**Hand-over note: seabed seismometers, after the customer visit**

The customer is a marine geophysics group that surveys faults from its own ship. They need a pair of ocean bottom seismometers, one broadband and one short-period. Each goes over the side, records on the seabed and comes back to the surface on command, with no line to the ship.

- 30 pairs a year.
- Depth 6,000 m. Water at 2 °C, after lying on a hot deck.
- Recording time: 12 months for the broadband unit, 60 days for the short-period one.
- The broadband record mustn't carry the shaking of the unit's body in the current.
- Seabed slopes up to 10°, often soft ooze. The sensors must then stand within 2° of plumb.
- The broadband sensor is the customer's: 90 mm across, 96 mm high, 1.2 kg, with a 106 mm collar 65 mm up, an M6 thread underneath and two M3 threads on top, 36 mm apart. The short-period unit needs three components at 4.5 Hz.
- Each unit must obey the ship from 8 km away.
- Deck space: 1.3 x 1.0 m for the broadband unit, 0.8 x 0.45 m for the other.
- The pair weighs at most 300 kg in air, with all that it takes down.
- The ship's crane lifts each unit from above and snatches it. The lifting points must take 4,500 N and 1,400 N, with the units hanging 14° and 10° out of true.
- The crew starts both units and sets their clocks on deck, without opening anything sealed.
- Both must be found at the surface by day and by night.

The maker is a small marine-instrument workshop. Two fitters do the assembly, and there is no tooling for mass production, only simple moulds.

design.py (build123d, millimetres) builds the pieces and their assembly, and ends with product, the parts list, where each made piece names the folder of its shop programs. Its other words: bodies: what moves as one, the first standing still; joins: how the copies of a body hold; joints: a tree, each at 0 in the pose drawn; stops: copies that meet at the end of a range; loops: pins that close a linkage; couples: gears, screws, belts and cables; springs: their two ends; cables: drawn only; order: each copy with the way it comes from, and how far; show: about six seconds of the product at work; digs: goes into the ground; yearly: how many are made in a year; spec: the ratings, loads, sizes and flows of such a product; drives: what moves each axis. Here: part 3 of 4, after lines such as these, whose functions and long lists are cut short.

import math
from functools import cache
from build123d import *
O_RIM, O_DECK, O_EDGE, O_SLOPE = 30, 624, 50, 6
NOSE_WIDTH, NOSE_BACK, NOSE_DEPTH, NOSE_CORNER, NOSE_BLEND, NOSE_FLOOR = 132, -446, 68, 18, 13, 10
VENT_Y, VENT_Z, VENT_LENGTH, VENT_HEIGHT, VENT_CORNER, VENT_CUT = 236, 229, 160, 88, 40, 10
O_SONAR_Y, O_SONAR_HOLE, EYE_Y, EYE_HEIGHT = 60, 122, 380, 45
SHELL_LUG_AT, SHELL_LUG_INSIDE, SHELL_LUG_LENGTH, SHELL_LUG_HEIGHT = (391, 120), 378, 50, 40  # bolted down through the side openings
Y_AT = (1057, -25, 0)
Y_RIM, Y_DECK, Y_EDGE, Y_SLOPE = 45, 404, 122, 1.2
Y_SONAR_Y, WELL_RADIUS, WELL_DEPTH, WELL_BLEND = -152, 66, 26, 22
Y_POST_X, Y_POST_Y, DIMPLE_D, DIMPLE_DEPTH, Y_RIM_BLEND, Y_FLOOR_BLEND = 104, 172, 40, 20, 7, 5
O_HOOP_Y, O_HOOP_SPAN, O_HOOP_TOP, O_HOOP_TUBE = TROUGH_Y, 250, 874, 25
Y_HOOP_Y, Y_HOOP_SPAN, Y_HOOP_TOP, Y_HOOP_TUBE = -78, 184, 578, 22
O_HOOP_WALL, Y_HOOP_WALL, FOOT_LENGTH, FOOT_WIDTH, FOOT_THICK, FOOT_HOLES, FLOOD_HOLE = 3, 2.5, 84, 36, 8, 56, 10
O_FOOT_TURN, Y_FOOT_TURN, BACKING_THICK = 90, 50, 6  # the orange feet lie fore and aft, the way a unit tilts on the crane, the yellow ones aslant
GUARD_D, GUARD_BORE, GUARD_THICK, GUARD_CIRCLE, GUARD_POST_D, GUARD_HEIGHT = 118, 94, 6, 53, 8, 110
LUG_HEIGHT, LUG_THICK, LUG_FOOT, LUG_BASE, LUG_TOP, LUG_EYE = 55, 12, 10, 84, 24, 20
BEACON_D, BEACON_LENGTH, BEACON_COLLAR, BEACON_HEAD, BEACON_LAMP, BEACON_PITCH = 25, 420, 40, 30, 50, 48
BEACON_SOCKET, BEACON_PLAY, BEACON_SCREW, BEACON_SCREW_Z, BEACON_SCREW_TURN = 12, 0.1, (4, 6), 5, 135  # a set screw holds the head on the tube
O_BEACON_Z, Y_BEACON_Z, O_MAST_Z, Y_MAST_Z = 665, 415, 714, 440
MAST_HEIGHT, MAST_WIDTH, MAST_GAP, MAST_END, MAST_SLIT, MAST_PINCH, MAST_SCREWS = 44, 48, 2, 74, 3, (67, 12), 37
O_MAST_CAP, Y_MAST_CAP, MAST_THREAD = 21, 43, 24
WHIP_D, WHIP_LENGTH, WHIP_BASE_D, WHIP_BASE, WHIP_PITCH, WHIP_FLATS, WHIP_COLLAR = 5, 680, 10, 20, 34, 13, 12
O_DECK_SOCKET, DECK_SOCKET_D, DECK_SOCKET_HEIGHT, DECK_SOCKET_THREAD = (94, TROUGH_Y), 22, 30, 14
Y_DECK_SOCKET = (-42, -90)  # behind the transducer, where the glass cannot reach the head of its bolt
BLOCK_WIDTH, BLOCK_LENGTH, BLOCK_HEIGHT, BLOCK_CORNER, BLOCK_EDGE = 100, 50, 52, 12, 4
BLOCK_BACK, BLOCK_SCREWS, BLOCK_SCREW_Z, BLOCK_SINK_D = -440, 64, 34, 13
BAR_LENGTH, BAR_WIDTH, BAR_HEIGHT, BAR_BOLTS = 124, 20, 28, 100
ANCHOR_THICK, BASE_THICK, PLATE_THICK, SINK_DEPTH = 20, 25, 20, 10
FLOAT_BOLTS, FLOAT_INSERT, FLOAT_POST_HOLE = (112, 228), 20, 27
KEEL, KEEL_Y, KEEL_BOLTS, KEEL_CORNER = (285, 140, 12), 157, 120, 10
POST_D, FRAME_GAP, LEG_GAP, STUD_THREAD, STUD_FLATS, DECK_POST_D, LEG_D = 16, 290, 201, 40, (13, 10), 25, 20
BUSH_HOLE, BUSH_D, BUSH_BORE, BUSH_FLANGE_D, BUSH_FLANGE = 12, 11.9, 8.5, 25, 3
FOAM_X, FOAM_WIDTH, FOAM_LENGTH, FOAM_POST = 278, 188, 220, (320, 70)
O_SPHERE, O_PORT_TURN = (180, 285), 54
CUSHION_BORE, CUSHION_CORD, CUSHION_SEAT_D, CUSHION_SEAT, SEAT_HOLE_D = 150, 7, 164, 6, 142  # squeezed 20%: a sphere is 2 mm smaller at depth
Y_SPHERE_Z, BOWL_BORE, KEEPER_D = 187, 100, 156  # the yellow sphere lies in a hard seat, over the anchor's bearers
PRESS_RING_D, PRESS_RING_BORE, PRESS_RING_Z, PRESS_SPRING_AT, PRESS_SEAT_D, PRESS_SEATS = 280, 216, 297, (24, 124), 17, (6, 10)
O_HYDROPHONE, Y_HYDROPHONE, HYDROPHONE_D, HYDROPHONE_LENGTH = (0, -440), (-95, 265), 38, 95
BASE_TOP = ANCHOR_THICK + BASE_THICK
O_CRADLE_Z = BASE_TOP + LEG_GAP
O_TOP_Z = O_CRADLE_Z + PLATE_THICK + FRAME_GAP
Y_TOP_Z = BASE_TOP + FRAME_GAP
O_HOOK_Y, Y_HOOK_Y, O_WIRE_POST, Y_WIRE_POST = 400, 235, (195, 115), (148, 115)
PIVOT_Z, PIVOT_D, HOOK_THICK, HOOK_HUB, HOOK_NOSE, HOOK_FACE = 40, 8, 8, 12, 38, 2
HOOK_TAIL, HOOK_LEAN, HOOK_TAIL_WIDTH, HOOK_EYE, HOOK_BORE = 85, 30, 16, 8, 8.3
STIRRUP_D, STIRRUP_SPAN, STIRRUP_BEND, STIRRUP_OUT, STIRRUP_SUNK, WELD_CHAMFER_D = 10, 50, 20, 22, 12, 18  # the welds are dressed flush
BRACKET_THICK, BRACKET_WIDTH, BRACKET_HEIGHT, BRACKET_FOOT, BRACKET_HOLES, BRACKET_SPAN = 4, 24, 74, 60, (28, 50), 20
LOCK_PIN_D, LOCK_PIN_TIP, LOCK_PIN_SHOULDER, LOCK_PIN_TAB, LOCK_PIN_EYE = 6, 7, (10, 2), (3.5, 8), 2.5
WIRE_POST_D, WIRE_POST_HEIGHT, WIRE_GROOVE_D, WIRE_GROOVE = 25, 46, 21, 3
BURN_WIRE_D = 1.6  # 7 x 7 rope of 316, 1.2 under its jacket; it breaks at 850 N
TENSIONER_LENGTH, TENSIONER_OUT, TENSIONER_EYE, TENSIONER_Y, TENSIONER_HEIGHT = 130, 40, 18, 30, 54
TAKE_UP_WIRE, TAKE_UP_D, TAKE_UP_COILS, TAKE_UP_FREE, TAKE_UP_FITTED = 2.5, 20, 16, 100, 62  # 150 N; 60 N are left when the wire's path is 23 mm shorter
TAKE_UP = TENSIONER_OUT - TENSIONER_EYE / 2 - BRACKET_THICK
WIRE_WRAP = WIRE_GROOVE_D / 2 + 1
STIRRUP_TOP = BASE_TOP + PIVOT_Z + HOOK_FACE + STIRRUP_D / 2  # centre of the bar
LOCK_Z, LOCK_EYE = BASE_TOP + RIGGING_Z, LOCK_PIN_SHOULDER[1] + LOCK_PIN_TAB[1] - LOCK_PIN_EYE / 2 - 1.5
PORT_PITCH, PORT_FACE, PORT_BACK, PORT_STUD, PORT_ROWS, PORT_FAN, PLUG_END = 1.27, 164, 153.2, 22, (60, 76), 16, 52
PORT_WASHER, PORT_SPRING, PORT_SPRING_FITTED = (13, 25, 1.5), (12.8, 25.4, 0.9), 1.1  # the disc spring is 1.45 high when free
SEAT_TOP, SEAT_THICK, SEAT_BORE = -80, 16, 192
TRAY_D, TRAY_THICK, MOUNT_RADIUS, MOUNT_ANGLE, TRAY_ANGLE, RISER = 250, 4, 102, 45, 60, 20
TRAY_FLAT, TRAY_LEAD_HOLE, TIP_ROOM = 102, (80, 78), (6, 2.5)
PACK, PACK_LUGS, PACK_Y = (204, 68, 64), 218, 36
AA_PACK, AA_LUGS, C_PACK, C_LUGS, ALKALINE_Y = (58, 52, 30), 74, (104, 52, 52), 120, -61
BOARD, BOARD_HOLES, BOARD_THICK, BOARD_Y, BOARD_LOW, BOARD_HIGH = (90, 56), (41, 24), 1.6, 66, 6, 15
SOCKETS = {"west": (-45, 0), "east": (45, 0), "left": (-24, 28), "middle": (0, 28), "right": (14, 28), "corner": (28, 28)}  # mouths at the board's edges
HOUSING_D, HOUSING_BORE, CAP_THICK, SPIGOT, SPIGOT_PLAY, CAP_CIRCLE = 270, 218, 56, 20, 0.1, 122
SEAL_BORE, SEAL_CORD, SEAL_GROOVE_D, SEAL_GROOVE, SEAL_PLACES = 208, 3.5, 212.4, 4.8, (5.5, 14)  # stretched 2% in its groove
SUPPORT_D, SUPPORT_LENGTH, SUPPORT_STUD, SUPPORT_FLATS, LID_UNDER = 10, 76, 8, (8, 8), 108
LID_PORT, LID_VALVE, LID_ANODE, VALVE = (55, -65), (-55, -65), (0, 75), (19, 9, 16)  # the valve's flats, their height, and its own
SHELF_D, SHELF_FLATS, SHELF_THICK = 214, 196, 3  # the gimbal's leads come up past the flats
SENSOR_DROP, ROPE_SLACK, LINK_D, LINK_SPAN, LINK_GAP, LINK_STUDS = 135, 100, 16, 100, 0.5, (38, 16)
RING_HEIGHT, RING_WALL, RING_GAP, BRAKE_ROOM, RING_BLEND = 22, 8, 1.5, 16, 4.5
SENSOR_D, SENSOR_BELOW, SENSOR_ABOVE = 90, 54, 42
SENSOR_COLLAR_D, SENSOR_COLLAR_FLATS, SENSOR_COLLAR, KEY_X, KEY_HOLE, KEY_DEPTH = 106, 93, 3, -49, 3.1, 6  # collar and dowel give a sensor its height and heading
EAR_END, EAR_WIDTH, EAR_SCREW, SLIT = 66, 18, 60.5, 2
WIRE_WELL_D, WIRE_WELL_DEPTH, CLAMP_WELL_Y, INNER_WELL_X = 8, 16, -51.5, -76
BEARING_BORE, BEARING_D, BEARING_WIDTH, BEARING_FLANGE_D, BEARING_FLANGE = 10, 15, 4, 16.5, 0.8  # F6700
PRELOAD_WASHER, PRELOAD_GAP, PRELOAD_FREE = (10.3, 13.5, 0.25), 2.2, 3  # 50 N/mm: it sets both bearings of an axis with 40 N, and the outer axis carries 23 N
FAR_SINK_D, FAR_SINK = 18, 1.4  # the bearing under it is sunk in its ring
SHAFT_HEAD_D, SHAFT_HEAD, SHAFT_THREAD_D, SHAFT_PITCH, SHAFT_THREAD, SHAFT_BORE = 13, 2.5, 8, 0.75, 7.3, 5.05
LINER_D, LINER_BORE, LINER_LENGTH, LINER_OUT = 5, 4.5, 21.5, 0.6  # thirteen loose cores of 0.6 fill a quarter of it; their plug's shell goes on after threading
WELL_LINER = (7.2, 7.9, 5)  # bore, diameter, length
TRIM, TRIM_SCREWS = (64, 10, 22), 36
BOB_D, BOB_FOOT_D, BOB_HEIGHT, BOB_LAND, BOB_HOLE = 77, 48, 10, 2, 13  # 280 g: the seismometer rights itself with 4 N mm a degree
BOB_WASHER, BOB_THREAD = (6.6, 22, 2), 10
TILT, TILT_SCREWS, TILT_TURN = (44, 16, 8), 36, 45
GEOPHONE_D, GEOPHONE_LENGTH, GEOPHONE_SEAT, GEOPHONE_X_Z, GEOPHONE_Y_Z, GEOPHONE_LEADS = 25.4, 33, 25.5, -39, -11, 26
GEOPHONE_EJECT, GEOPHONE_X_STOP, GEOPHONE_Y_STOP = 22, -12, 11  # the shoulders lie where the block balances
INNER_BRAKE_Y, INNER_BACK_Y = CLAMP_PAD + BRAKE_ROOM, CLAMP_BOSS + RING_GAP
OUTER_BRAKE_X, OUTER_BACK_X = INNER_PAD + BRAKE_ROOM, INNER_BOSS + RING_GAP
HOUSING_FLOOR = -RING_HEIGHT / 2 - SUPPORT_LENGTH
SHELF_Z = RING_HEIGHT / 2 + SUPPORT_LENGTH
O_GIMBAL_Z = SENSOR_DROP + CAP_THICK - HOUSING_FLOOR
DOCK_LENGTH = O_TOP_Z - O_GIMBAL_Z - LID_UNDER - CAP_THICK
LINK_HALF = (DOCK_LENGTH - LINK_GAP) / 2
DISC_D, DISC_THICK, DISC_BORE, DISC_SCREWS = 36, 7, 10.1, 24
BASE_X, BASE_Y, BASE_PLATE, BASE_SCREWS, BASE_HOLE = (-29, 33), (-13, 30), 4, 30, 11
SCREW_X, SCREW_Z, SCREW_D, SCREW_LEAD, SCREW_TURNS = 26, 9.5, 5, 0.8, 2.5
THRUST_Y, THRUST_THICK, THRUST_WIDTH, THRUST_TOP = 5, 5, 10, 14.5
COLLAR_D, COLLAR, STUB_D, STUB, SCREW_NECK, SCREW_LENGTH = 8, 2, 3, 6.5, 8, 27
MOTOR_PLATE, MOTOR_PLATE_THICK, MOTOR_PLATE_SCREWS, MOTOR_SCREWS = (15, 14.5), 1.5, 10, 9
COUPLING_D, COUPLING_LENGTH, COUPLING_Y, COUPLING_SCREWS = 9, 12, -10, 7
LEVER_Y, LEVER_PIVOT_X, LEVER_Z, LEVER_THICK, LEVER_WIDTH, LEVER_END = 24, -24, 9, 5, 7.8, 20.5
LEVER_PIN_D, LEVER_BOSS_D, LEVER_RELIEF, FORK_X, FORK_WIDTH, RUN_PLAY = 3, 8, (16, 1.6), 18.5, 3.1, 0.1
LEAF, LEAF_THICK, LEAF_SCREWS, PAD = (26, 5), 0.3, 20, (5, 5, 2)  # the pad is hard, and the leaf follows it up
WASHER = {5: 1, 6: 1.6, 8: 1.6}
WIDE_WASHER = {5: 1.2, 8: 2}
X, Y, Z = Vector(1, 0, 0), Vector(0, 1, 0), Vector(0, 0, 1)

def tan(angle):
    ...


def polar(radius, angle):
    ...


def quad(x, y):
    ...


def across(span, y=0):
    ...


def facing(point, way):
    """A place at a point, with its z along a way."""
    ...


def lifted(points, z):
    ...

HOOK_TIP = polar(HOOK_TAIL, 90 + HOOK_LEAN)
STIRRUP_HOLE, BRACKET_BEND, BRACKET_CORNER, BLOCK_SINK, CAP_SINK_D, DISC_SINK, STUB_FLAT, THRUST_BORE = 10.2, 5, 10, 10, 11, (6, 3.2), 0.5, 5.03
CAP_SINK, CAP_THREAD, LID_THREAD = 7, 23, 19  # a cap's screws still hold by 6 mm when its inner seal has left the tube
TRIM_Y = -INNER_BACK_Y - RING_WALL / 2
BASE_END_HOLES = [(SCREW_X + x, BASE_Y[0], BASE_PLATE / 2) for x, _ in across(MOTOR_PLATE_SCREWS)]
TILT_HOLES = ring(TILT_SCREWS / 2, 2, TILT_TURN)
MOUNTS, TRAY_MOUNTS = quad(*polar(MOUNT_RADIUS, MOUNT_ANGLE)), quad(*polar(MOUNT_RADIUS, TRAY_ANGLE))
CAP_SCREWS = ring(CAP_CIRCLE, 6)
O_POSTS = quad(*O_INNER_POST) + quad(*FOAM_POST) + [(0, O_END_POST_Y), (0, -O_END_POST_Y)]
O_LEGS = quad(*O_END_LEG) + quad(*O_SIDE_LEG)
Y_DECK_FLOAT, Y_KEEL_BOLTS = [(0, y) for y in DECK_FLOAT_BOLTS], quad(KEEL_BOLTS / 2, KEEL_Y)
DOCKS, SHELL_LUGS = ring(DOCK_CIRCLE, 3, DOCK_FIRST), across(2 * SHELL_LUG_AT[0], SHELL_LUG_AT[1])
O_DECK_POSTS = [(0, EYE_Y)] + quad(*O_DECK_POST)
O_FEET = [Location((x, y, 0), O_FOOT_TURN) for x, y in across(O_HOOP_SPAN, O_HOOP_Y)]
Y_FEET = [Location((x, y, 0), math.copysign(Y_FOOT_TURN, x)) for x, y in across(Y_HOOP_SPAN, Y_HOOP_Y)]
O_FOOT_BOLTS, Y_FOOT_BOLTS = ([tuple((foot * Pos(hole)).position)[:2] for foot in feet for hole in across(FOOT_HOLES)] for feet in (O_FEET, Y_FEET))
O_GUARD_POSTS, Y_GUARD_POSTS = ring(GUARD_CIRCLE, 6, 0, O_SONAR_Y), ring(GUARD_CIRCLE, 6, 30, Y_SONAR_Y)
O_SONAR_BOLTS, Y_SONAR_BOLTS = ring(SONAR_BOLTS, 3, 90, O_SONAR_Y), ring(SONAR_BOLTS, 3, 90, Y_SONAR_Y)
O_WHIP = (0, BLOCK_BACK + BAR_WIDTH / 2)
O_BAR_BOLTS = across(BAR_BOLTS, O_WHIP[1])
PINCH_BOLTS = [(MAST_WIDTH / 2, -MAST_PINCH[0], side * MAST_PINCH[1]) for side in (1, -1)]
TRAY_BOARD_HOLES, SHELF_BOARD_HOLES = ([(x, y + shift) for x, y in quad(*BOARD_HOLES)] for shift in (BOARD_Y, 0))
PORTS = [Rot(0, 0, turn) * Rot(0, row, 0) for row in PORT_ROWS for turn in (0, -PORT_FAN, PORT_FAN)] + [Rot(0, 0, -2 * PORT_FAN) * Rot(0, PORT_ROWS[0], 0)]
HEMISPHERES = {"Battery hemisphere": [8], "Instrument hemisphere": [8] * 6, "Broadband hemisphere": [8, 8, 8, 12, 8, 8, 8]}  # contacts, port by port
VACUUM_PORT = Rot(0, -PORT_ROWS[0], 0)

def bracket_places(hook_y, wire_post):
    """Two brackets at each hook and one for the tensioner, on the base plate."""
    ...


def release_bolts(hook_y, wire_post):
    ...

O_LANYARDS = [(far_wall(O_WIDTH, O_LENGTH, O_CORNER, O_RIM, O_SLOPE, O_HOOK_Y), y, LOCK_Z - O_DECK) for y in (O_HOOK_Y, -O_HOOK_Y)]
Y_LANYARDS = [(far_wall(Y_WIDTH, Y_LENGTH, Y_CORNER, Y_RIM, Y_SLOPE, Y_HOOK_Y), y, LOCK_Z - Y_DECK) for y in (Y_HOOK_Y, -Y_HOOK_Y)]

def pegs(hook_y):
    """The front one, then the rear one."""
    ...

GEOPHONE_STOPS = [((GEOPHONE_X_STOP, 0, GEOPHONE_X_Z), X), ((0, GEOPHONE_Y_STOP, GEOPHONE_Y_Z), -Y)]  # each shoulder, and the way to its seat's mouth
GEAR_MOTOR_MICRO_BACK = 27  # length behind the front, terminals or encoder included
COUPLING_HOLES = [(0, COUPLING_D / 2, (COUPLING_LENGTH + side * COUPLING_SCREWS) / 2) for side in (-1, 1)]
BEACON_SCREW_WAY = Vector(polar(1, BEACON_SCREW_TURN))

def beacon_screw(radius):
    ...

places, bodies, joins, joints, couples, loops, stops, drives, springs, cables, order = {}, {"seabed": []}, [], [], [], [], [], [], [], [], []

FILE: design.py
ORIGIN, YELLOW = Location(), Pos(Y_AT)
FLIP = Rot(180, 0, 0)
TO_PORTS = Rot(0, 0, -90)  # turns a tray so that its boards lie toward the ports


def point(frame, *at):
    return [round(v, 3) for v in (frame * Pos(*at)).position]


def turned(frame, way):
    return [round(v, 5) for v in (frame * Pos(way)).position - frame.position]


def fit(piece, body, frame, *spots):
    """Notes copies of a piece on a body, at points or places in a frame, and gives their names."""
    names = []
    for spot in spots or [ORIGIN]:
        places.setdefault(piece, []).append(frame * (spot if isinstance(spot, Location) else Pos(spot)))
        names.append(f"{piece}-{len(places[piece])}")
    bodies.setdefault(body, []).extend(names)
    return names


def put(names, frame=ORIGIN, way=Z, travel=60):
    return {"put": names, "from": turned(frame, way), "travel": travel}


def group(name, steps, frame=ORIGIN, way=Z, travel=300):
    """Built aside, then put in as one."""
    return [{"group": name, "steps": steps}, put(["@" + name], frame, way, travel)]


def screws(piece, body, frame, points, way=Z, travel=None):
    """Screws or nuts that bear at these points and come from that way."""
    size = piece.rpartition("x")[2]
    return put(fit(piece, body, frame, *[facing(at, way) for at in points]), frame, way, travel or (float(size) + 2 if size.isdigit() else 20))


def washered(piece, washer, thick, body, frame, points, way=Z):
    """Screws on washers that bear at these points."""
    return [screws(washer, body, frame, points, way, 12), screws(piece, body, frame, [tuple(Vector(at) + way * thick) for at in points], way)]

def cushions(body, frame, points, face, way):
    """The rubber rings in the seats of a plate's face, which looks that way."""
    return put(fit("Sphere cushion", body, frame, *lifted(points, face - way.Z * (CUSHION_SEAT - CUSHION_CORD / 2))), frame, Z, 20)


def bushes(piece, body, frame, points, way):
    """Flanged bushes in a plate's face, which looks that way."""
    return screws(piece, body, frame, points, way, 22)


def hinge(name, on, moves, frame, at, axis, **more):
    joints.append({"name": name, "type": "hinge", "on": on, "moves": moves, "at": point(frame, *at), "axis": turned(frame, axis), **more})


def slide(name, on, moves, frame, at, axis, **more):
    joints.append({"name": name, "type": "slide", "on": on, "moves": moves, "at": point(frame, *at), "axis": turned(frame, axis), **more})


def brake(name, body, frame):
    """A brake on its ring's inner flat, locked. Gives its steps and its pad."""
    screw_body, nut_body, lever_body = (f"{name} {part}" for part in ("screw", "nut", "lever"))
    along = frame * Pos(SCREW_X, 0, SCREW_Z) * Plane(origin=(0, 0, 0), x_dir=-X, z_dir=Y).location  # z along the screw, y off the base
    front, under = BASE_Y[0] - MOTOR_PLATE_THICK, LEVER_Y - LEVER_WIDTH / 2 - LEAF_THICK
    base = fit("Brake base", body, frame)
    nut = fit("Brake nut", nut_body, frame, (SCREW_X, LEVER_Y, BASE_PLATE + RUN_PLAY))
    dowel = fit("Dowel 3x10", nut_body, frame, (FORK_X, LEVER_Y, BASE_PLATE + RUN_PLAY))
    screw = fit("Brake screw", screw_body, along, (0, 0, THRUST_Y))
    coupling = fit("Coupling", screw_body, along, (0, 0, COUPLING_Y))
    motor, shaft = fit("Gear motor", body, along, (0, 0, front)), fit("Gear motor shaft", screw_body, along, (0, 0, front))
    lever = fit("Brake lever", lever_body, frame, (0, LEVER_Y, LEVER_Z))
    leaf_place = frame * Pos(0, under, LEVER_Z + LEVER_THICK / 2) * Rot(-90, 0, 0)
    leaf, pad = fit("Diaphragm", lever_body, leaf_place), fit("Brake pad", lever_body, leaf_place, Pos(0, 0, DISC_D / 2 + PAD[2] - under) * FLIP)
    pin = fit("Lever pin", body, frame, (LEVER_PIVOT_X, LEVER_Y, LEVER_Z + LEVER_THICK + RUN_PLAY))
    steps = [put(base), put(nut, frame, Z, 20), put(dowel, frame, Z, 20), put(screw, frame, -Y, 45), put(coupling, frame, -Y, 20),
             *group(f"{name} motor", [put(motor + shaft), put(fit("Motor bracket", body, along, (0, 0, front)), along, Z, 15),
                                      screws("Cap screw M1.6x3", body, along, lifted(across(MOTOR_SCREWS), BASE_Y[0]))], frame, -Y, 20),
             screws("Cap screw M2x6", body, frame, [(x, front, z) for x, _, z in BASE_END_HOLES], -Y),
             screws("Set screw M2x3", screw_body, along, [(0, STUB_D / 2 - STUB_FLAT + 3, z + COUPLING_Y) for _, _, z in COUPLING_HOLES], Y),
             *group(f"{name} lever", [put(lever), put(leaf, frame, -Y, 10), screws("Cap screw M2x6", lever_body, leaf_place, lifted(across(LEAF_SCREWS), 0), -Z), put(pad, frame, -Y, 10)], frame, Z, 20),
             put(pin, frame, Z, 20)]
    joins.extend([[*dowel, *nut, "press"], [*pin, *base, "press"], [*pad, *leaf, "glue"]])
    stroke = SCREW_TURNS * SCREW_LEAD
    hinge(name, body, screw_body, along, (0, 0, 0), Z, range=[-360 * SCREW_TURNS, 0])
    slide(nut_body, body, nut_body, along, (0, 0, LEVER_Y), Z, range=[0, stroke])
    hinge(lever_body, body, lever_body, frame, (LEVER_PIVOT_X, LEVER_Y, LEVER_Z), Z, range=[0, 3])
    couples.append({"follows": nut_body, "drive": name, "ratio": -SCREW_LEAD / 360, "between": nut + screw})
    loops.append({"between": [lever_body, nut_body], "type": "slot", "at": point(frame, FORK_X, LEVER_Y, LEVER_Z + LEVER_THICK / 2), "axis": turned(frame, Z), "along": turned(frame, X)})
    drives.append({"joint": name, "by": motor + shaft, "rated": 0.03, "peak": 0.12, "speed": 520})
    return steps, pad


def gimbal_axis(name, outer, inner, frame, reach):
    """Joins two rings by brake, bearings and shafts. frame is the brake's; the other ring flat lies reach from it.
    Gives the steps that fit the disc, and those that follow once the rings are nested."""
    disc_frame = frame * Pos(0, 0, BRAKE_ROOM) * Rot(0, 180, 0)
    disc = fit("Brake disc", inner, disc_frame)
    before = [put(disc, disc_frame, Z, 20), screws("Cap screw M3x10", inner, disc_frame, lifted(across(DISC_SCREWS), DISC_THICK - DISC_SINK[1]))]
    steps, pad = brake(f"{name} brake", outer, frame)
    after = [*group(f"{name} brake", steps, frame, Y, 90), screws("Button screw M3x12", outer, frame, lifted(across(BASE_SCREWS), -RING_WALL), -Z)]
    near, far = frame * Pos(0, 0, -RING_WALL - BEARING_FLANGE) * FLIP, frame * Pos(0, 0, reach + RING_WALL - FAR_SINK + BEARING_FLANGE)
    after += [put(fit("Bearing outer ring", outer, seat) + fit("Bearing inner ring", inner, seat), seat, Z, 10) for seat in (near, far)]
    seat = far * Pos(0, 0, PRELOAD_GAP)
    stub = fit("Second shaft", inner, seat)
    after += [put(fit("First shaft", inner, near), near, Z, 40), put(fit("Preload washer", inner, far), far, Z, 10), put(stub, seat, Z, 40)]
    liner = fit("Shaft liner", inner, seat, (0, 0, SHAFT_HEAD + LINER_OUT - LINER_LENGTH))
    after.append(put(liner, seat, Z, 25))
    joins.append([*liner, *stub, "glue"])
    # It has no stops. It swings half a turn each way at most, which the wires in its shaft take by twisting
    hinge(name, outer, inner, frame, (0, 0, 0), Z, after={f"{name} brake": -360 * SCREW_TURNS}, holds_by=pad + disc)
    return before, after


INNER_BRAKE = Plane(origin=(0, INNER_BRAKE_Y, 0), x_dir=X, z_dir=-Y).location
OUTER_BRAKE = Plane(origin=(OUTER_BRAKE_X, 0, 0), x_dir=Y, z_dir=-X).location


def gimbal(unit, body, frame, sensor_piece):
    """Gives the steps that build a gimbal round its sensor."""
    middle, core = f"{unit} inner ring", f"{unit} sensor"
    outer, inner, clamp = fit("Outer ring", body, frame), fit("Inner ring", middle, frame), fit("Clamp ring", core, frame)
    sensor = fit(sensor_piece, core, frame)
    load = [put(sensor)]
    if sensor_piece == "Geophone block":
        for at, way in (*GEOPHONE_STOPS, ((0, 0, SENSOR_ABOVE - 1 - GEOPHONE_LENGTH), Z)):
            geophone = fit("Geophone" if way is Z else "Horizontal geophone", core, frame, facing(at, way))  # a horizontal one goes in with its mark up
            load.append(put(geophone, frame, way, 70))
            joins.append([*geophone, *sensor, "glue"])
    else:
        load += [put(fit("Bob", core, frame, (0, 0, -SENSOR_BELOW)), frame, -Z, 20),
                 *washered("Button screw M6x20", "Wide washer M6", BOB_WASHER[2], core, frame, [(0, 0, -SENSOR_BELOW - BOB_HEIGHT)], -Z)]
    load += [put(fit("Tilt sensor", core, frame, Location((0, 0, SENSOR_ABOVE), TILT_TURN)), frame), screws("Cap screw M3x8", core, frame, lifted(TILT_HOLES, SENSOR_ABOVE + 3))]
    key = fit("Dowel 3x10", core, frame, (KEY_X, 0, RING_HEIGHT / 2 - KEY_DEPTH))
    joins.extend([[*clamp, *sensor, "clamp"], [*key, *clamp, "press"]])
    outer_disc, outer_steps = gimbal_axis(f"{unit} outer gimbal", body, middle, frame * OUTER_BRAKE, OUTER_BRAKE_X + OUTER_BACK_X)
    inner_disc, inner_steps = gimbal_axis(f"{unit} inner gimbal", middle, core, frame * INNER_BRAKE, INNER_BRAKE_Y + INNER_BACK_Y)
    liners = [fit("Well liner", on, frame, (*at, RING_HEIGHT / 2 - WELL_LINER[2])) for on, at in ((core, (0, CLAMP_WELL_Y)), (middle, (INNER_WELL_X, 0)))]
    joins.extend([*liner, *holder, "glue"] for liner, holder in zip(liners, (clamp, inner)))
    core_steps = [put(clamp), put(liners[0] + key, frame, Z, 10), *group(f"{unit} sensor", load, frame, Z, 80), screws("Cap screw M4x16", core, frame, [(EAR_SCREW, EAR_WIDTH / 2, 0)], Y), *inner_disc]
    trim_z = -RING_HEIGHT / 2 - TRIM[2]
    middle_steps = [put(inner), put(liners[1], frame, Z, 10), put(fit("Trim weight", middle, frame, (0, TRIM_Y, trim_z)), frame, -Z, 20), screws("Cap screw M3x30", middle, frame, lifted(across(TRIM_SCREWS, TRIM_Y), trim_z), -Z),
                    *outer_disc, *group(f"{unit} clamp ring", core_steps, frame, Z, 90), *inner_steps]
    return [put(outer), *group(middle, middle_steps, frame, Z, 100), *outer_steps]


def board_stack(body, frame, holes, kinds):
    """Boards on standoffs, one over the other, from z = 0."""
    steps, z, centre = [], 0, (0, (holes[0][1] + holes[2][1]) / 2)
    for kind in kinds:
        length = BOARD_HIGH if z else BOARD_LOW
        steps.append(put(fit(f"Standoff M3x{length}", body, frame, *lifted(holes, z)), frame, Z, 25))
        steps.append(put(fit(kind, body, frame, (*centre, z + length)), frame, Z, 25))
        z += length + BOARD_THICK
    return steps + [screws("Cap screw M3x5", body, frame, lifted(holes, z))]


def sphere(name, body, frame, top="Battery hemisphere", boards=(), sensor=None):
    """A glass sphere with its load; its ports face +x. Gives its steps."""
    inside = frame * TO_PORTS
    lower, bed, seat = fit("Lower hemisphere", body, frame), fit("Seat bed", body, inside, (0, 0, SEAT_TOP)), fit("Sphere seat", body, inside, (0, 0, SEAT_TOP))
    steps, z = [put(lower), {"put": bed, "in_place": "poured"}, put(seat, frame, Z, 100)], SEAT_TOP
    if sensor:
        centre = z + RISER + RING_HEIGHT / 2
        steps += [put(fit("Standoff M4x20", body, inside, *lifted(MOUNTS, z)), frame, Z, 100), *group(f"{name} gimbal", gimbal("yellow", body, inside * Pos(0, 0, centre), sensor), frame, Z, 150),
                  screws("Cap screw M4x30", body, inside, lifted(MOUNTS, centre + RING_HEIGHT / 2)), put(fit("Support post", body, inside, *lifted(TRAY_MOUNTS, centre + RING_HEIGHT / 2)), frame, Z, 60)]
        z = centre + RING_HEIGHT / 2 + SUPPORT_LENGTH
    deck = inside * Pos(0, 0, z + TRAY_THICK)
    tray = fit("Tray", body, inside, (0, 0, z))
    steps += [put(tray, frame, Z, 100), screws("Cap screw M4x12", body, deck, lifted(TRAY_MOUNTS, 0))]
    if sensor:
        grommets = fit("Grommet", body, inside, *lifted(across(2 * TRAY_LEAD_HOLE[0], TRAY_LEAD_HOLE[1]), z))
        steps.append(put(grommets, frame, Z, 15))
        joins.extend([grommet, *tray, "snap"] for grommet in grommets)
    for y in (0,) if boards else (PACK_Y, -PACK_Y):
        steps += [put(fit("Lithium pack", body, deck, (0, y, 0)), frame, Z, 100), screws("Cap screw M4x8", body, deck, lifted(across(PACK_LUGS, y), 3))]
    if boards:
        cells, lugs = ("Small alkaline pack", AA_LUGS) if sensor else ("Large alkaline pack", C_LUGS)
        steps += [put(fit(cells, body, deck, (0, ALKALINE_Y, 0)), frame, Z, 100), screws("Cap screw M4x8", body, deck, lifted(across(lugs, ALKALINE_Y), 3)),
                  *board_stack(body, deck, TRAY_BOARD_HOLES, boards)]
    upper = fit(top, body, frame)
    lid, plugs = [put(upper)], []
    for port, contacts in [*zip(PORTS, HEMISPHERES[top]), (VACUUM_PORT, 8)]:
        axis, size = frame * port, " 12-way" * (contacts == 12)
        lid.append(put(fit("Vacuum port" if port is VACUUM_PORT else "Bulkhead" + size, body, axis, (0, 0, PORT_FACE)), axis, Z, 25))
        for piece, inward in (("Port washer", 0), ("Port spring", PORT_WASHER[2]), ("Port nut" + size, PORT_WASHER[2] + PORT_SPRING_FITTED)):
            lid.append(screws(piece, body, axis, [(0, 0, PORT_BACK - inward)], -Z))
        if port is not VACUUM_PORT:
            plugs.append(put(fit("Plug" + size, body, axis, (0, 0, PORT_FACE)), axis, Z, 20))
    tape = fit("Equator tape", body, frame)
    joins.extend([[*bed, *lower, "glue"], [*seat, *bed, "glue"], [*tape, *lower, "glue"], [*tape, *upper, "glue"]])
    return [*steps, *group(f"{name} top", lid, frame, Z, 160), {"put": tape, "in_place": "wound"}, *plugs]


def housing(body, frame):
    """The orange unit's sensor housing. Gives its steps and the lower halves of its two links."""
    floor, lid = frame * Pos(0, 0, HOUSING_FLOOR) * FLIP, frame * Pos(0, 0, LID_UNDER)
    seals = lambda cap: {"put": fit("O-ring", body, cap, *[(0, 0, z) for z in SEAL_PLACES]), "in_place": "opened"}
    cap_screws = lambda cap: screws("Cap screw M6x50", body, cap, lifted(CAP_SCREWS, CAP_THICK - CAP_SINK))
    links = fit("Link bottom", body, lid, *[Pos(x, y, CAP_THICK + LINK_HALF) * FLIP for x, y in across(LINK_SPAN)])
    lid_steps = [put(fit("Housing lid", body, lid)), seals(lid), put(fit("Bulkhead 12-way", body, lid, (*LID_PORT, CAP_THICK)), frame, Z, 25),
                 put(fit("Relief valve", body, lid, (*LID_VALVE, CAP_THICK)), frame, Z, 25)]
    shelf = frame * Pos(0, 0, SHELF_Z + SHELF_THICK)
    steps = [put(fit("Housing floor", body, floor)), seals(floor), put(fit("Support post", body, frame, *lifted(MOUNTS, HOUSING_FLOOR)), frame, Z, 20),
             *group("orange gimbal", gimbal("orange", body, frame, "Seismometer"), frame, Z, 100), screws("Cap screw M4x30", body, frame, lifted(MOUNTS, RING_HEIGHT / 2)),
             put(fit("Support post", body, frame, *lifted(TRAY_MOUNTS, RING_HEIGHT / 2)), frame, Z, 60), put(fit("Board shelf", body, frame, (0, 0, SHELF_Z)), frame, Z, 20),
             screws("Cap screw M4x12", body, shelf, lifted(TRAY_MOUNTS, 0)), *board_stack(body, shelf, SHELF_BOARD_HOLES, ["Levelling board"]),
             put(fit("Housing tube", body, frame, (0, 0, HOUSING_FLOOR - SPIGOT)), frame, Z, 200), cap_screws(floor), *group("housing lid", lid_steps, frame, Z, 60), cap_screws(lid),
             put(fit("Plug 12-way", body, lid, (*LID_PORT, CAP_THICK)), frame, Z, 20), put(fit("Anode", body, lid, (*LID_ANODE, CAP_THICK)), frame, Z, 20),
             put(fit("Eye bolt", body, lid, (0, 0, CAP_THICK)), frame, Z, 20)]
    return steps, links


# The hook swings down until its tail lies on the stirrup.
BAR_RISE = STIRRUP_TOP - BASE_TOP - PIVOT_Z
HOOK_SWING = round(90 + HOOK_LEAN - math.degrees(math.atan2(BAR_RISE, STIRRUP_OUT) + math.asin((HOOK_TAIL_WIDTH + STIRRUP_D) / 2 / math.hypot(BAR_RISE, STIRRUP_OUT))), 1)


def release(unit, body, frame, hook_y, wire_post, wall):
    """Gives the steps for the anchor, for the base plate's fittings, and for closing and locking the hooks. wall is the x of the shell's far side."""
    deck = frame * Pos(0, 0, BASE_TOP)
    anchor, welding, closing = fit(f"{unit.title()} anchor", "seabed", frame), [], []
    brackets, feet = bracket_places(hook_y, wire_post), release_bolts(hook_y, wire_post)[:-4]
    pull, slider = deck * brackets[-1] * Pos(0, 0, PIVOT_Z), f"{unit} tensioner"
    post, screw = fit("Tensioner bracket", body, deck, brackets[-1]), fit("Tensioner", slider, pull, Pos(TENSIONER_OUT, 0, 0) * Rot(0, 90, 0))
    spring = fit("Take-up spring", body, pull, Rot(0, -90, 0))
    springs.append({"copy": spring[0], "from": [body, point(pull, 0, 0, 0)], "to": [slider, point(pull, -TAKE_UP_FITTED, 0, 0)]})
    # The burn wire holds it out against its spring; once the wire has parted, the spring draws the eye up to the bracket.
    slide(slider, body, slider, pull, (0, 0, 0), -X, range=[0, TAKE_UP], holds_by="load")
    stops.append({"joint": slider, "at": TAKE_UP, "between": screw + post})
    fittings = [put(fit("Release bracket", body, deck, *brackets[:-1]) + post, frame),
                screws("Flange bolt M6x30", body, frame, lifted(feet, ANCHOR_THICK + SINK_DEPTH), -Z), screws("Lock nut M6", body, deck, lifted(feet, BRACKET_THICK)),
                put(screw, pull, X, 100), put(spring, pull, -X, 95), screws("Wide washer M8", slider, pull, [(-TAKE_UP_FITTED, 0, 0)], -X, 35),
                put(fit("Wing nut", slider, pull, Pos(-TAKE_UP_FITTED - WIDE_WASHER[8], 0, 0) * Rot(0, -90, 0)), pull, -X, 35), put(fit("Wire post", body, deck, *lifted(quad(*wire_post), 0)), frame),
                screws("Flange bolt M6x30", body, frame, lifted(quad(*wire_post), ANCHOR_THICK + SINK_DEPTH), -Z)]
    terminals = quad(*wire_post)[1:]  # two cathodes at the burn points, and the wire's own lead, which is potted
    fittings += [put(fit("Ring terminal", body, deck, *[Location((x, y, WIRE_POST_HEIGHT), -90 if unit == "orange" else 90) for x, y in terminals]), frame),
                 screws("Flange bolt M6x16", body, deck, lifted(terminals, WIRE_POST_HEIGHT + 1))]
    for end, turn in (("rear", 0), ("front", 180)):
        name, site = f"{unit} {end} hook", frame * Rot(0, 0, turn) * Pos(0, hook_y, 0)
        stirrup = fit("Stirrup", "seabed", site, (0, STIRRUP_OUT, ANCHOR_THICK - STIRRUP_SUNK))
        welding.append(put(stirrup, frame, Z, 30))
        joins.append([*stirrup, *anchor, "weld"])
        pivot = site * Pos(0, 0, BASE_TOP + PIVOT_Z) * Plane.YZ.location
        hook = fit("Release hook", name, pivot, (0, 0, -HOOK_THICK / 2))
        inside = BRACKET_SPAN / 2 - BRACKET_THICK
        bush = fit("Eye bush", name, pivot, (*HOOK_TIP, HOOK_THICK / 2))
        joins.append([*bush, *hook, "snap"])
        closing += [{"group": name, "steps": [put(hook), put(bush, pivot, Z, 15)]},
                    {"put": ["@" + name], "path": [turned(site, (0, STIRRUP_OUT - STIRRUP_D / 2 - HOOK_NOSE - 1, 0)), turned(site, (0, 0, 30)), turned(site, (0, 90, 0))]},
                    put(fit("Nylon washer M8", body, pivot, (0, 0, inside - 1.8), (0, 0, 0.2 - inside)), frame, Z, 30),
                    put(fit("Hook pin", body, pivot, (0, 0, BRACKET_SPAN / 2)), pivot, Z, 35), screws("Lock nut M6", body, pivot, [(0, 0, -BRACKET_SPAN / 2)], -Z, 15)]
        lock, shoulder = f"{unit} {end} lock pin", (-BRACKET_SPAN / 2, hook_y if end == "rear" else -hook_y, LOCK_Z)
        closing.append(screws("Lock pin", lock, frame, [shoulder], -X, 30))
        draw = round(BRACKET_SPAN / 2 + LOCK_PIN_TIP - wall + VENT_CUT)
        slide(lock, body, lock, frame, shoulder, -X, range=[0, draw], loose=True)
        # The burn wire holds it shut; the float's lift swings it open once the wire has parted
        hinge(name, body, name, pivot, (0, 0, 0), -Z, range=[0, HOOK_SWING], holds_by="load")
        stops.extend({"joint": name, "at": angle, "between": hook + stirrup} for angle in (0, HOOK_SWING))
    sole = fit("Anchor sole", "seabed", frame) if unit == "yellow" else []
    joins.extend([plate, *anchor, "weld"] for plate in sole)
    return [*(put([plate]) for plate in sole + anchor), *welding, screws("Cap screw M8x12", "seabed", frame, lifted(pegs(hook_y), ANCHOR_THICK))], fittings, closing


def deck_gear(unit, body, frame, top, sonar_y, guard_posts, sonar_bolts, hoop_y, feet, foot_bolts, deck_socket):
    """Hoop, transducer, guard and deck socket on a top plate whose underside is at top."""
    deck = top + PLATE_THICK
    soles = fit("Hoop foot", body, frame * Pos(0, 0, deck), *feet)
    tube = fit(f"{unit.title()} hoop", body, frame, (0, hoop_y, deck + FOOT_THICK))
    joins.extend([*tube, sole, "weld"] for sole in soles)
    crown = frame * Pos(0, sonar_y, deck + GUARD_HEIGHT)
    if unit == "orange":
        bolted = [put(fit("Backing plate", body, frame * Pos(0, 0, top - BACKING_THICK), *feet), frame, -Z, 20), screws("Flange bolt M8x35", body, frame, lifted(foot_bolts, top - BACKING_THICK), -Z)]
    else:
        bolted = [screws("Flange bolt M8x30", body, frame, lifted(foot_bolts, top), -Z)]
    steps = [*group(f"{unit} hoop", [put(tube), put(soles, frame, -Z, 20)], frame, Z, 30), *bolted,
             put(fit("Transducer", body, frame, (0, sonar_y, deck)), frame, Z, 30), put(fit("Deck socket", body, frame, (*deck_socket, deck)), frame, Z, 30),
             screws("Flange bolt M6x30", body, frame, lifted([*sonar_bolts, deck_socket], top), -Z), put(fit("Shorting plug", body, frame, (*deck_socket, deck + DECK_SOCKET_HEIGHT)), frame, Z, 20),
             put(fit("Guard post", body, frame, *lifted(guard_posts, deck)), frame, Z, 110),
             *washered("Cap screw M5x30", "Wide washer M5", WIDE_WASHER[5], body, frame, lifted(guard_posts, top), -Z),
             put(fit("Guard ring", body, crown, Rot(0, 0, 0 if unit == "orange" else 30)), frame, Z, 20)]
    if unit == "orange":
        under_lug = guard_posts[::3]
        guard_posts = [post for post in guard_posts if post not in under_lug]
        steps += [put(fit("Guard lug", body, crown, Pos(0, LUG_THICK / 2, GUARD_THICK) * Rot(90, 0, 0)), frame, Z, 20),
                  screws("Cap screw M5x25", body, frame, lifted(under_lug, deck + GUARD_HEIGHT + GUARD_THICK + LUG_FOOT))]
    return steps + [screws("Button screw M5x16", body, frame, lifted(guard_posts, deck + GUARD_HEIGHT + GUARD_THICK))]


def mast(unit, body, leg, clamp_z, beacon_z, cap_end):
    """The beacon, and on the yellow unit the whip, clamped to a leg of the hoop."""
    frame = leg * Pos(0, 0, clamp_z)
    clamp, beacon = fit(f"{unit.title()} mast clamp", body, frame), fit("Beacon", body, leg, (0, -BEACON_PITCH, beacon_z))
    joins.append([*clamp, *beacon, "clamp"])
    head = leg * Pos(0, -BEACON_PITCH, beacon_z + BEACON_LENGTH - BEACON_LAMP)
    steps = [*group(f"{unit} beacon", [put(clamp), put(beacon + fit("Beacon head", body, head), leg, Z, 90),
                                       screws("Set screw M4x6", body, head, [beacon_screw(BEACON_D / 2 + BEACON_SCREW[1])], BEACON_SCREW_WAY),
                                       *washered("Cap screw M5x45", "Washer M5", WASHER[5], body, frame, PINCH_BOLTS, X)], leg, -Y, 20),
             put(fit(f"{unit.title()} mast cap", body, frame), leg, Y, 15),
             *washered("Cap screw M5x40" if unit == "orange" else "Cap screw M5x60", "Washer M5", WASHER[5], body, frame, lifted(across(MAST_SCREWS, cap_end), 0), Y)]
    return steps + ([put(fit("Whip", body, frame, (0, WHIP_PITCH, MAST_HEIGHT / 2)), leg, Z, 40)] if unit == "yellow" else [])


O_SPHERE_Z = O_TOP_Z - FRAME_GAP / 2
O_SPHERES = [Location((x, y, O_SPHERE_Z), math.degrees(math.atan2(-y * tan(O_PORT_TURN) / abs(y), -x / abs(x)))) for x, y in quad(*O_SPHERE)]
Y_SPHERE = YELLOW * Location((0, 0, Y_SPHERE_Z), 90)
O_GIMBAL = Pos(0, 0, O_GIMBAL_Z)
TETHER_TOP = (0, 0, O_TOP_Z - EYE_HEIGHT)
RISE = 800

def orange_unit():
    body, top, cradle = "orange float", O_TOP_Z + PLATE_THICK, O_CRADLE_Z + PLATE_THICK
    anchor, fittings, closing = release("orange", body, ORIGIN, O_HOOK_Y, O_WIRE_POST, O_LANYARDS[0][0])
    post_bolts = lambda z, way: washered("Flange bolt M8x40", "Wide washer M8", WIDE_WASHER[8], body, ORIGIN, lifted(O_POSTS, z), way)
    frame = [put(fit("Orange base plate", body, ORIGIN, (0, 0, ANCHOR_THICK))), *fittings, bushes("Base bush", body, ORIGIN, lifted(O_LEGS, BASE_TOP), Z),
             put(fit("Frame leg", body, ORIGIN, *lifted(O_LEGS, BASE_TOP + BUSH_FLANGE))), screws("Flange bolt M8x30", body, ORIGIN, lifted(O_LEGS, ANCHOR_THICK + SINK_DEPTH), -Z)]
    frame += [*group("cradle", [put(fit("Orange cradle plate", body, ORIGIN, (0, 0, O_CRADLE_Z))), bushes("Plate bush", body, ORIGIN, lifted(O_POSTS, cradle), Z),
                                put(fit("Frame post", body, ORIGIN, *lifted(O_POSTS, cradle + BUSH_FLANGE))), *post_bolts(O_CRADLE_Z, -Z), bushes("Plate bush", body, ORIGIN, lifted(O_LEGS, O_CRADLE_Z), -Z),
                                put(fit("Hydrophone", body, ORIGIN, (*O_HYDROPHONE, cradle))), screws("Flange bolt M8x35", body, ORIGIN, [(*O_HYDROPHONE, O_CRADLE_Z)], -Z)]),
              screws("Flange bolt M8x35", body, ORIGIN, lifted(O_LEGS, cradle)),
              put(fit("Foam block", body, ORIGIN, *[Rot(0, 0, turn) * Pos(FOAM_X, 0, cradle + BUSH_FLANGE) for turn in (0, 180)]), travel=300), cushions(body, ORIGIN, quad(*O_SPHERE), cradle, Z)]
    for k, place in enumerate(O_SPHERES):
        load = ("Broadband hemisphere", ["Recorder board", "Release board"]) if k == 2 else ()
        frame += group(f"sphere {k + 1}", sphere(f"sphere {k + 1}", body, place, *load), travel=320)
    roof = [put(fit("Orange top plate", body, ORIGIN, (0, 0, O_TOP_Z))), put(fit("Long eye bolt", body, ORIGIN, Pos(0, 0, O_TOP_Z) * FLIP), way=-Z), screws("Lock nut M10", body, ORIGIN, [(0, 0, top)]),
            put(fit("Dock post", body, ORIGIN, *lifted(DOCKS, O_TOP_Z - DOCK_LENGTH)), way=-Z), screws("Flange bolt M10x40", body, ORIGIN, lifted(DOCKS, top)),
            *deck_gear("orange", body, ORIGIN, O_TOP_Z, O_SONAR_Y, O_GUARD_POSTS, O_SONAR_BOLTS, O_HOOP_Y, O_FEET, O_FOOT_BOLTS, O_DECK_SOCKET),
            put(fit("Deck post", body, ORIGIN, *lifted(O_DECK_POSTS, top))), screws("Flange bolt M10x40", body, ORIGIN, lifted(O_DECK_POSTS, O_TOP_Z), -Z),
            put(fit("Nose bar", body, ORIGIN, (*O_WHIP, top))), screws("Flange bolt M6x35", body, ORIGIN, lifted(O_BAR_BOLTS, O_TOP_Z), -Z),
            put(fit("Whip", body, ORIGIN, (*O_WHIP, top + BAR_HEIGHT))), bushes("Plate bush", body, ORIGIN, lifted(O_POSTS, O_TOP_Z), -Z)]
    frame += [cushions(body, ORIGIN, quad(*O_SPHERE), O_TOP_Z, -Z), *group("orange top plate", roof), *post_bolts(top, Z)]
    sensor, links = housing("sensor housing", O_GIMBAL)
    hangers = fit("Link top", body, ORIGIN, *lifted(across(LINK_SPAN), O_TOP_Z - LINK_GAP - LINK_HALF))
    sensor += [put([link, hanger], travel=20) for link, hanger in zip(links, hangers)]
    frame += [*group("sensor housing", sensor, way=-Z, travel=600), *washered("Lock nut M8", "Wide washer M8", WIDE_WASHER[8], body, ORIGIN, lifted(across(LINK_SPAN), top))]
    block = Pos(0, BLOCK_BACK, O_DECK - NOSE_DEPTH)
    shell = fit("Orange shell", body, ORIGIN, (0, 0, O_DECK))
    lugs = fit("Shell lug", body, ORIGIN, *[Location((0, SHELL_LUG_AT[1], cradle), turn) for turn in (0, 180)])
    joins.extend([lug, *shell, "glue"] for lug in lugs)
    order.extend([*anchor, *group("orange frame", frame, travel=120), *closing, *group("orange shell", [put(shell), put(lugs, way=-Z, travel=300)], travel=1300),
                  *[{"put": fit("Flange bolt M10x40", body, ORIGIN, facing((x, y, O_CRADLE_Z), -Z)), "path": [[0, 0, -42], [0, VENT_Y - y, 0], [math.copysign(100, x), 0, 0]]} for x, y in SHELL_LUGS],
                  put(fit("Eye bolt", body, ORIGIN, (0, EYE_Y, O_DECK)), travel=25), put(fit("Nose block", body, block), travel=80),
                  *washered("Cap screw M6x60", "Washer M6", WASHER[6], body, block, [(x, BLOCK_SINK - BLOCK_LENGTH, BLOCK_SCREW_Z) for x, _ in across(BLOCK_SCREWS)], -Y),
                  *mast("orange", body, Pos(-O_HOOP_SPAN / 2, O_HOOP_Y, 0), O_MAST_Z, O_BEACON_Z, O_MAST_CAP)])
    # The hooks hold the float down. Freed, it rises through open water to the surface
    slide("orange rise", "seabed", body, ORIGIN, (0, 0, ANCHOR_THICK), Z, range=[0, RISE], comes_out=True, holds_by="load", after={"orange front hook": HOOK_SWING, "orange rear hook": HOOK_SWING})
    # Two links carry the housing until they corrode through. On the seabed its rope has slack, so that it can settle in the ooze; the float takes that up as it rises.
    joints.append({"name": "sensor drop", "type": "cord", "on": body, "moves": "sensor housing", "at": list(TETHER_TOP), "axis": [0, 0, -1], "range": [0, SENSOR_DROP + ROPE_SLACK], "holds_by": [hangers[0], links[0]]})


def yellow_unit():
    body, top, posts = "yellow float", Y_TOP_Z + PLATE_THICK, quad(Y_POST_X, Y_POST_Y)
    anchor, fittings, closing = release("yellow", body, YELLOW, Y_HOOK_Y, Y_WIRE_POST, Y_LANYARDS[0][0])
    base = [put(fit("Yellow base plate", body, YELLOW, (0, 0, ANCHOR_THICK))), *fittings, bushes("Base bush", body, YELLOW, lifted(posts, BASE_TOP), Z),
            put(fit("Frame post", body, YELLOW, *lifted(posts, BASE_TOP + BUSH_FLANGE))), put(fit("Hydrophone", body, YELLOW, (*Y_HYDROPHONE, BASE_TOP))),
            screws("Flange bolt M8x30", body, YELLOW, lifted(posts + [Y_HYDROPHONE], ANCHOR_THICK + SINK_DEPTH), -Z),
            put(fit("Keel", body, YELLOW, *[(0, y, ANCHOR_THICK - KEEL[2]) for y in (-KEEL_Y, KEEL_Y)]), way=-Z), screws("Flange bolt M8x35", body, YELLOW, lifted(Y_KEEL_BOLTS, BASE_TOP))]
    roof = [put(fit("Yellow top plate", body, YELLOW, (0, 0, Y_TOP_Z))),
            *deck_gear("yellow", body, YELLOW, Y_TOP_Z, Y_SONAR_Y, Y_GUARD_POSTS, Y_SONAR_BOLTS, Y_HOOP_Y, Y_FEET, Y_FOOT_BOLTS, Y_DECK_SOCKET),
            put(fit("Deck float", body, YELLOW, (0, 0, top))), screws("Flange bolt M8x35", body, YELLOW, lifted(Y_DECK_FLOAT, Y_TOP_Z), -Z),
            bushes("Plate bush", body, YELLOW, lifted(posts, Y_TOP_Z), -Z), put(fit("Bow float", body, YELLOW, (0, 0, Y_TOP_Z)) + fit("Stern float", body, YELLOW, (0, 0, Y_TOP_Z)), way=-Z),
            screws("Flange bolt M8x35", body, YELLOW, lifted(quad(*FLOAT_BOLTS), top))]
    ring_top = PRESS_RING_Z + PLATE_THICK
    frame = [*group("yellow base", base, travel=120), *closing,
             *group("yellow sphere", sphere("yellow sphere", body, Y_SPHERE, "Instrument hemisphere", ["Geophone recorder board", "Release board", "Levelling board"], "Geophone block"), travel=320),
             put(fit("Press ring", body, YELLOW, Pos(0, 0, ring_top) * FLIP)), put(fit("Press spring", body, YELLOW, *lifted(quad(*PRESS_SPRING_AT), ring_top - PRESS_SEATS[0]))),
             *group("yellow top plate", roof), screws("Wide washer M8", body, YELLOW, lifted(posts, top)), put(fit("Shell stud", body, YELLOW, *lifted(posts, top + WIDE_WASHER[8])))]
    floor = Y_DECK - DIMPLE_DEPTH
    order.extend(group("yellow unit", [*anchor, *frame, put(fit("Yellow shell", body, YELLOW, (0, 0, Y_DECK)), travel=560),
                  *washered("Button screw M8x16", "Washer M8", WASHER[8], body, YELLOW, lifted(posts, floor)),
                  *mast("yellow", body, YELLOW * Location((-Y_HOOP_SPAN / 2, Y_HOOP_Y, 0), 180), Y_MAST_Z, Y_BEACON_Z, Y_MAST_CAP)], travel=100))
    # Held by its hooks, then free
    slide("yellow rise", "seabed", body, YELLOW, (0, 0, ANCHOR_THICK), Z, range=[0, RISE], comes_out=True, holds_by="load", after={"yellow front hook": HOOK_SWING, "yellow rear hook": HOOK_SWING})


orange_unit()
yellow_unit()
joints.sort(key=lambda joint: ("rise" not in joint["name"], "drop" not in joint["name"], not joint["name"].endswith("outer gimbal"), not joint["name"].endswith("inner gimbal")))


# Cables


def lead(d, finish, *legs):
    """A cable through corners, rounded to a little over three diameters. A leg is (body, frame, points)."""
    corners = [(body, (frame * Pos(*at)).position) for body, frame, points in legs for at in points]
    ways = [(b - a).normalized() for (_, a), (_, b) in zip(corners, corners[1:])]
    through = [(*corners[0], ways[0])]
    for (body, corner), before, after in zip(corners[1:], ways, ways[1:]):
        reach = 3.2 * d * tan(before.get_angle(after) / 2)
        through += [(body, corner - before * reach, before), (body, corner + after * reach, after)] if reach > 0.05 else [(body, corner, after)]
    through.append((*corners[-1], ways[-1]))
    cables.append({"d": d, "finish": finish, "through": [[body, [round(v, 2) for v in at], [round(v, 4) for v in way]] for body, at, way in through]})


def pair(d, apart, *legs, tags=None):
    """A red and a black core side by side, apart in the frame of the first leg. tags gives each core its own start."""
    for side, colour in ((1, "red"), (-1, "black")):
        shift = Pos(turned(legs[0][1], Vector(apart) * side / 2))
        lead(d, f"{colour} plastic", *([tags(side)] if tags else []), *[(body, shift * frame, points) for body, frame, points in legs])


def plugged(body, sphere_place, port, straight):
    """The leg that ends in a sphere's plug."""
    return body, sphere_place * PORTS[port] * Pos(0, 0, PORT_FACE + PLUG_END), [(0, 0, straight), (0, 0, 0)]


def ported(body, sphere_place, port, straight=9):
    """The leg that ends on a bulkhead's dry side."""
    return body, sphere_place * PORTS[port] * Pos(0, 0, PORT_FACE - PORT_STUD), [(0, 0, -straight), (0, 0, 0)]


def socket(body, board, name, straight=9):
    """The leg that ends in a socket of a board."""
    x, y = SOCKETS[name]
    out = (0, straight) if y else (math.copysign(straight, x), 0)
    return body, board * Pos(x, y, BOARD_THICK + 2), [(*out, 0), (0, 0, 0)]


def back(leg):
    return leg[0], leg[1], leg[2][::-1]


def gimbal_leads(unit, body, frame, harness_end, motor_end):
    """Sensor, tilt sensor and inner brake through the hollow shafts; the outer brake directly."""
    middle, core, top = f"{unit} inner ring", f"{unit} sensor", RING_HEIGHT / 2 + 5
    down_y, turn_y, down_x, turn_x = CLAMP_WELL_Y + 2.2, -INNER_BACK_Y - RING_WALL - 10, INNER_WELL_X + 2.2, -HOUSING_BORE / 2 + 2.5
    source = [(0, -GEOPHONE_LEADS, SENSOR_ABOVE + 4), (0, -GEOPHONE_LEADS, SENSOR_ABOVE + 13)]
    lead(2.4, "grey plastic", (core, frame, [*source, (0, down_y, SENSOR_ABOVE + 13), (0, down_y, 0)]),
         (middle, frame, [(0, turn_y, 0), (0, turn_y, top), (-45, -70, top), (-75, -38, top), (down_x, -0.6, top), (down_x, -0.6, 0)]),
         (body, frame, [(turn_x, -0.6, 0), (turn_x, -0.6, 30)]), *harness_end)
    lead(1, "grey plastic", (core, frame, [(*polar(9, TILT_TURN - 90), SENSOR_ABOVE + 6), (10, -12, SENSOR_ABOVE + 6), (8, -20, SENSOR_ABOVE + 8), source[0]]))
    end = BASE_Y[0] - MOTOR_PLATE_THICK - GEAR_MOTOR_MICRO_BACK
    tags = lambda on, place, out: lambda side: (on, frame * place, [(SCREW_X + 4 * side, y, SCREW_Z) for y in (end, end - out + side / 2)])
    rise = [(SCREW_X + 12, INNER_BRAKE_Y - 5, end - 4), (SCREW_X + 12, INNER_BRAKE_Y - 5, top)]
    pair(0.6, (0.6, 0, 0.6), (middle, frame, [*rise, (SCREW_X + 12, INNER_BRAKE_Y + 4, top), (-45, INNER_BRAKE_Y + 4, top), (-75, 42, top), (down_x, 1.2, top), (down_x, 1.2, 0)]),
         (body, frame, [(turn_x + 0.4, 1.2, 0), (turn_x + 0.4, 1.2, 30)]), *harness_end, tags=tags(middle, INNER_BRAKE, 4))
    pair(0.8, (0, 2, 0), *motor_end, tags=tags(body, OUTER_BRAKE, 10))
    if unit == "yellow":
        for start in ([(GEOPHONE_X_STOP + GEOPHONE_LENGTH, 0, GEOPHONE_X_Z), (GEOPHONE_LEADS, 0, GEOPHONE_X_Z), (GEOPHONE_LEADS, 0, SENSOR_ABOVE + 4)],
                      [(6, -8, SENSOR_ABOVE - 1), (6, -8, SENSOR_ABOVE + 4)]):
            pair(0.8, (0.8, 0.8, 0), (core, frame, [*start, source[0]]))
        pair(0.8, (1, 0, 0), (core, frame, [(0, GEOPHONE_Y_STOP - GEOPHONE_LENGTH, GEOPHONE_Y_Z), (0, -GEOPHONE_LEADS, GEOPHONE_Y_Z), source[0]]))


def instrument_leads(body, place, tray_top, alkaline, recorder_ports, release_ports):
    """From the packs and the ports to the boards. Gives the boards' places."""
    deck = place * TO_PORTS * Pos(0, 0, tray_top)
    boards = [deck * Pos(0, BOARD_Y, BOARD_LOW + k * (BOARD_HIGH + BOARD_THICK)) for k in range(3)]
    low, high = (BOARD_LOW + BOARD_THICK + 2 + k * (BOARD_HIGH + BOARD_THICK) for k in range(2))
    pair(1.5, (1.5, 1.5, 0), (body, deck, [(-65, PACK[1] / 2, low)]), socket(body, boards[0], "west", 20))
    pair(1.5, (0, 0, 1.6), (body, deck, [(-alkaline[0] / 2, ALKALINE_Y, 20), (-85, -60, 20), (-109, -38, high), (-109, 38, high)]), socket(body, boards[1], "west", 40))
    pair(1.2, (0, 2, 0), back(socket(body, boards[0], "east")), socket(body, boards[1], "east"))
    for board, ports in zip(boards, (recorder_ports, release_ports)):
        for name, port in ports.items():
            x = SOCKETS[name][0] + (4 if board is boards[0] else -4)
            # A loop under the crown lets the upper half be lifted 120 mm, so that a hand reaches the plug.
            loop = (body, place * TO_PORTS, [(x, 105, 86), (x, 25, 122), (x, 25, 136), (x, 103, 98)])
            pair(1.2, (2, 0, 0), back(socket(body, board, name, 11)), loop, ported(body, place, port))
    return boards


def burn_wire(unit, frame, hook_y, wire_post):
    """From its terminal, round that post and through both hooks' tails to the tensioner; it is bare at the two cathode posts."""
    body, (x, y), z = f"{unit} float", wire_post, BASE_TOP + PIVOT_Z
    wrap, top = WIRE_WRAP, BASE_TOP + WIRE_POST_HEIGHT + 1
    start = [(x - 8, -y, top), (x - 24, -y, top), (x - 24, wrap - y, z), (x + wrap, wrap - y, z)]
    x, tip_y, tip_z = x + wrap, hook_y + HOOK_TIP[0], z + HOOK_TIP[1]
    round_post = lambda sx, sy: [(sx * x, sy * (y + 5), z), (sx * (x - 9), sy * (y + 16), z)]
    tail = lambda sx, sy: [(sx * HOOK_THICK, sy * tip_y, tip_z), (-sx * HOOK_THICK, sy * tip_y, tip_z)]
    lead(BURN_WIRE_D, "yellow plastic", (body, frame, [*start, *round_post(1, -1)]), (f"{unit} front hook", frame, tail(1, -1)),
         (body, frame, [*round_post(-1, -1)[::-1], *round_post(-1, 1)]), (f"{unit} rear hook", frame, tail(-1, 1)),
         (body, frame, round_post(1, 1)[::-1]), (f"{unit} tensioner", frame, [(x, TENSIONER_Y + TENSIONER_OUT + TENSIONER_EYE / 2, z)]))


def lanyards(unit, frame, holes):
    """From each lock pin's eye out through the shell, where it hangs in a loop for the hand."""
    for end, (x, y, _) in zip(("rear", "front"), holes):
        inward = -math.copysign(1, y)
        loop = [(-5, 0, 0), (-7, 0, -20), (-11, 0, -55), (-20, inward * 25, -55), (-16, inward * 25, -25), (-9, inward * 2, -20)]
        lead(1.5, "red plastic", (f"{unit} {end} lock pin", frame, [(-BRACKET_SPAN / 2 - LOCK_EYE, y, LOCK_Z)]), (f"{unit} {end} lock pin", frame * Pos(x, y, LOCK_Z), loop))


def terminal(wire_post, which, way):
    x, y = quad(*wire_post)[which]
    return [(x, y + way * out, BASE_TOP + WIRE_POST_HEIGHT + 2) for out in (45, 22)]
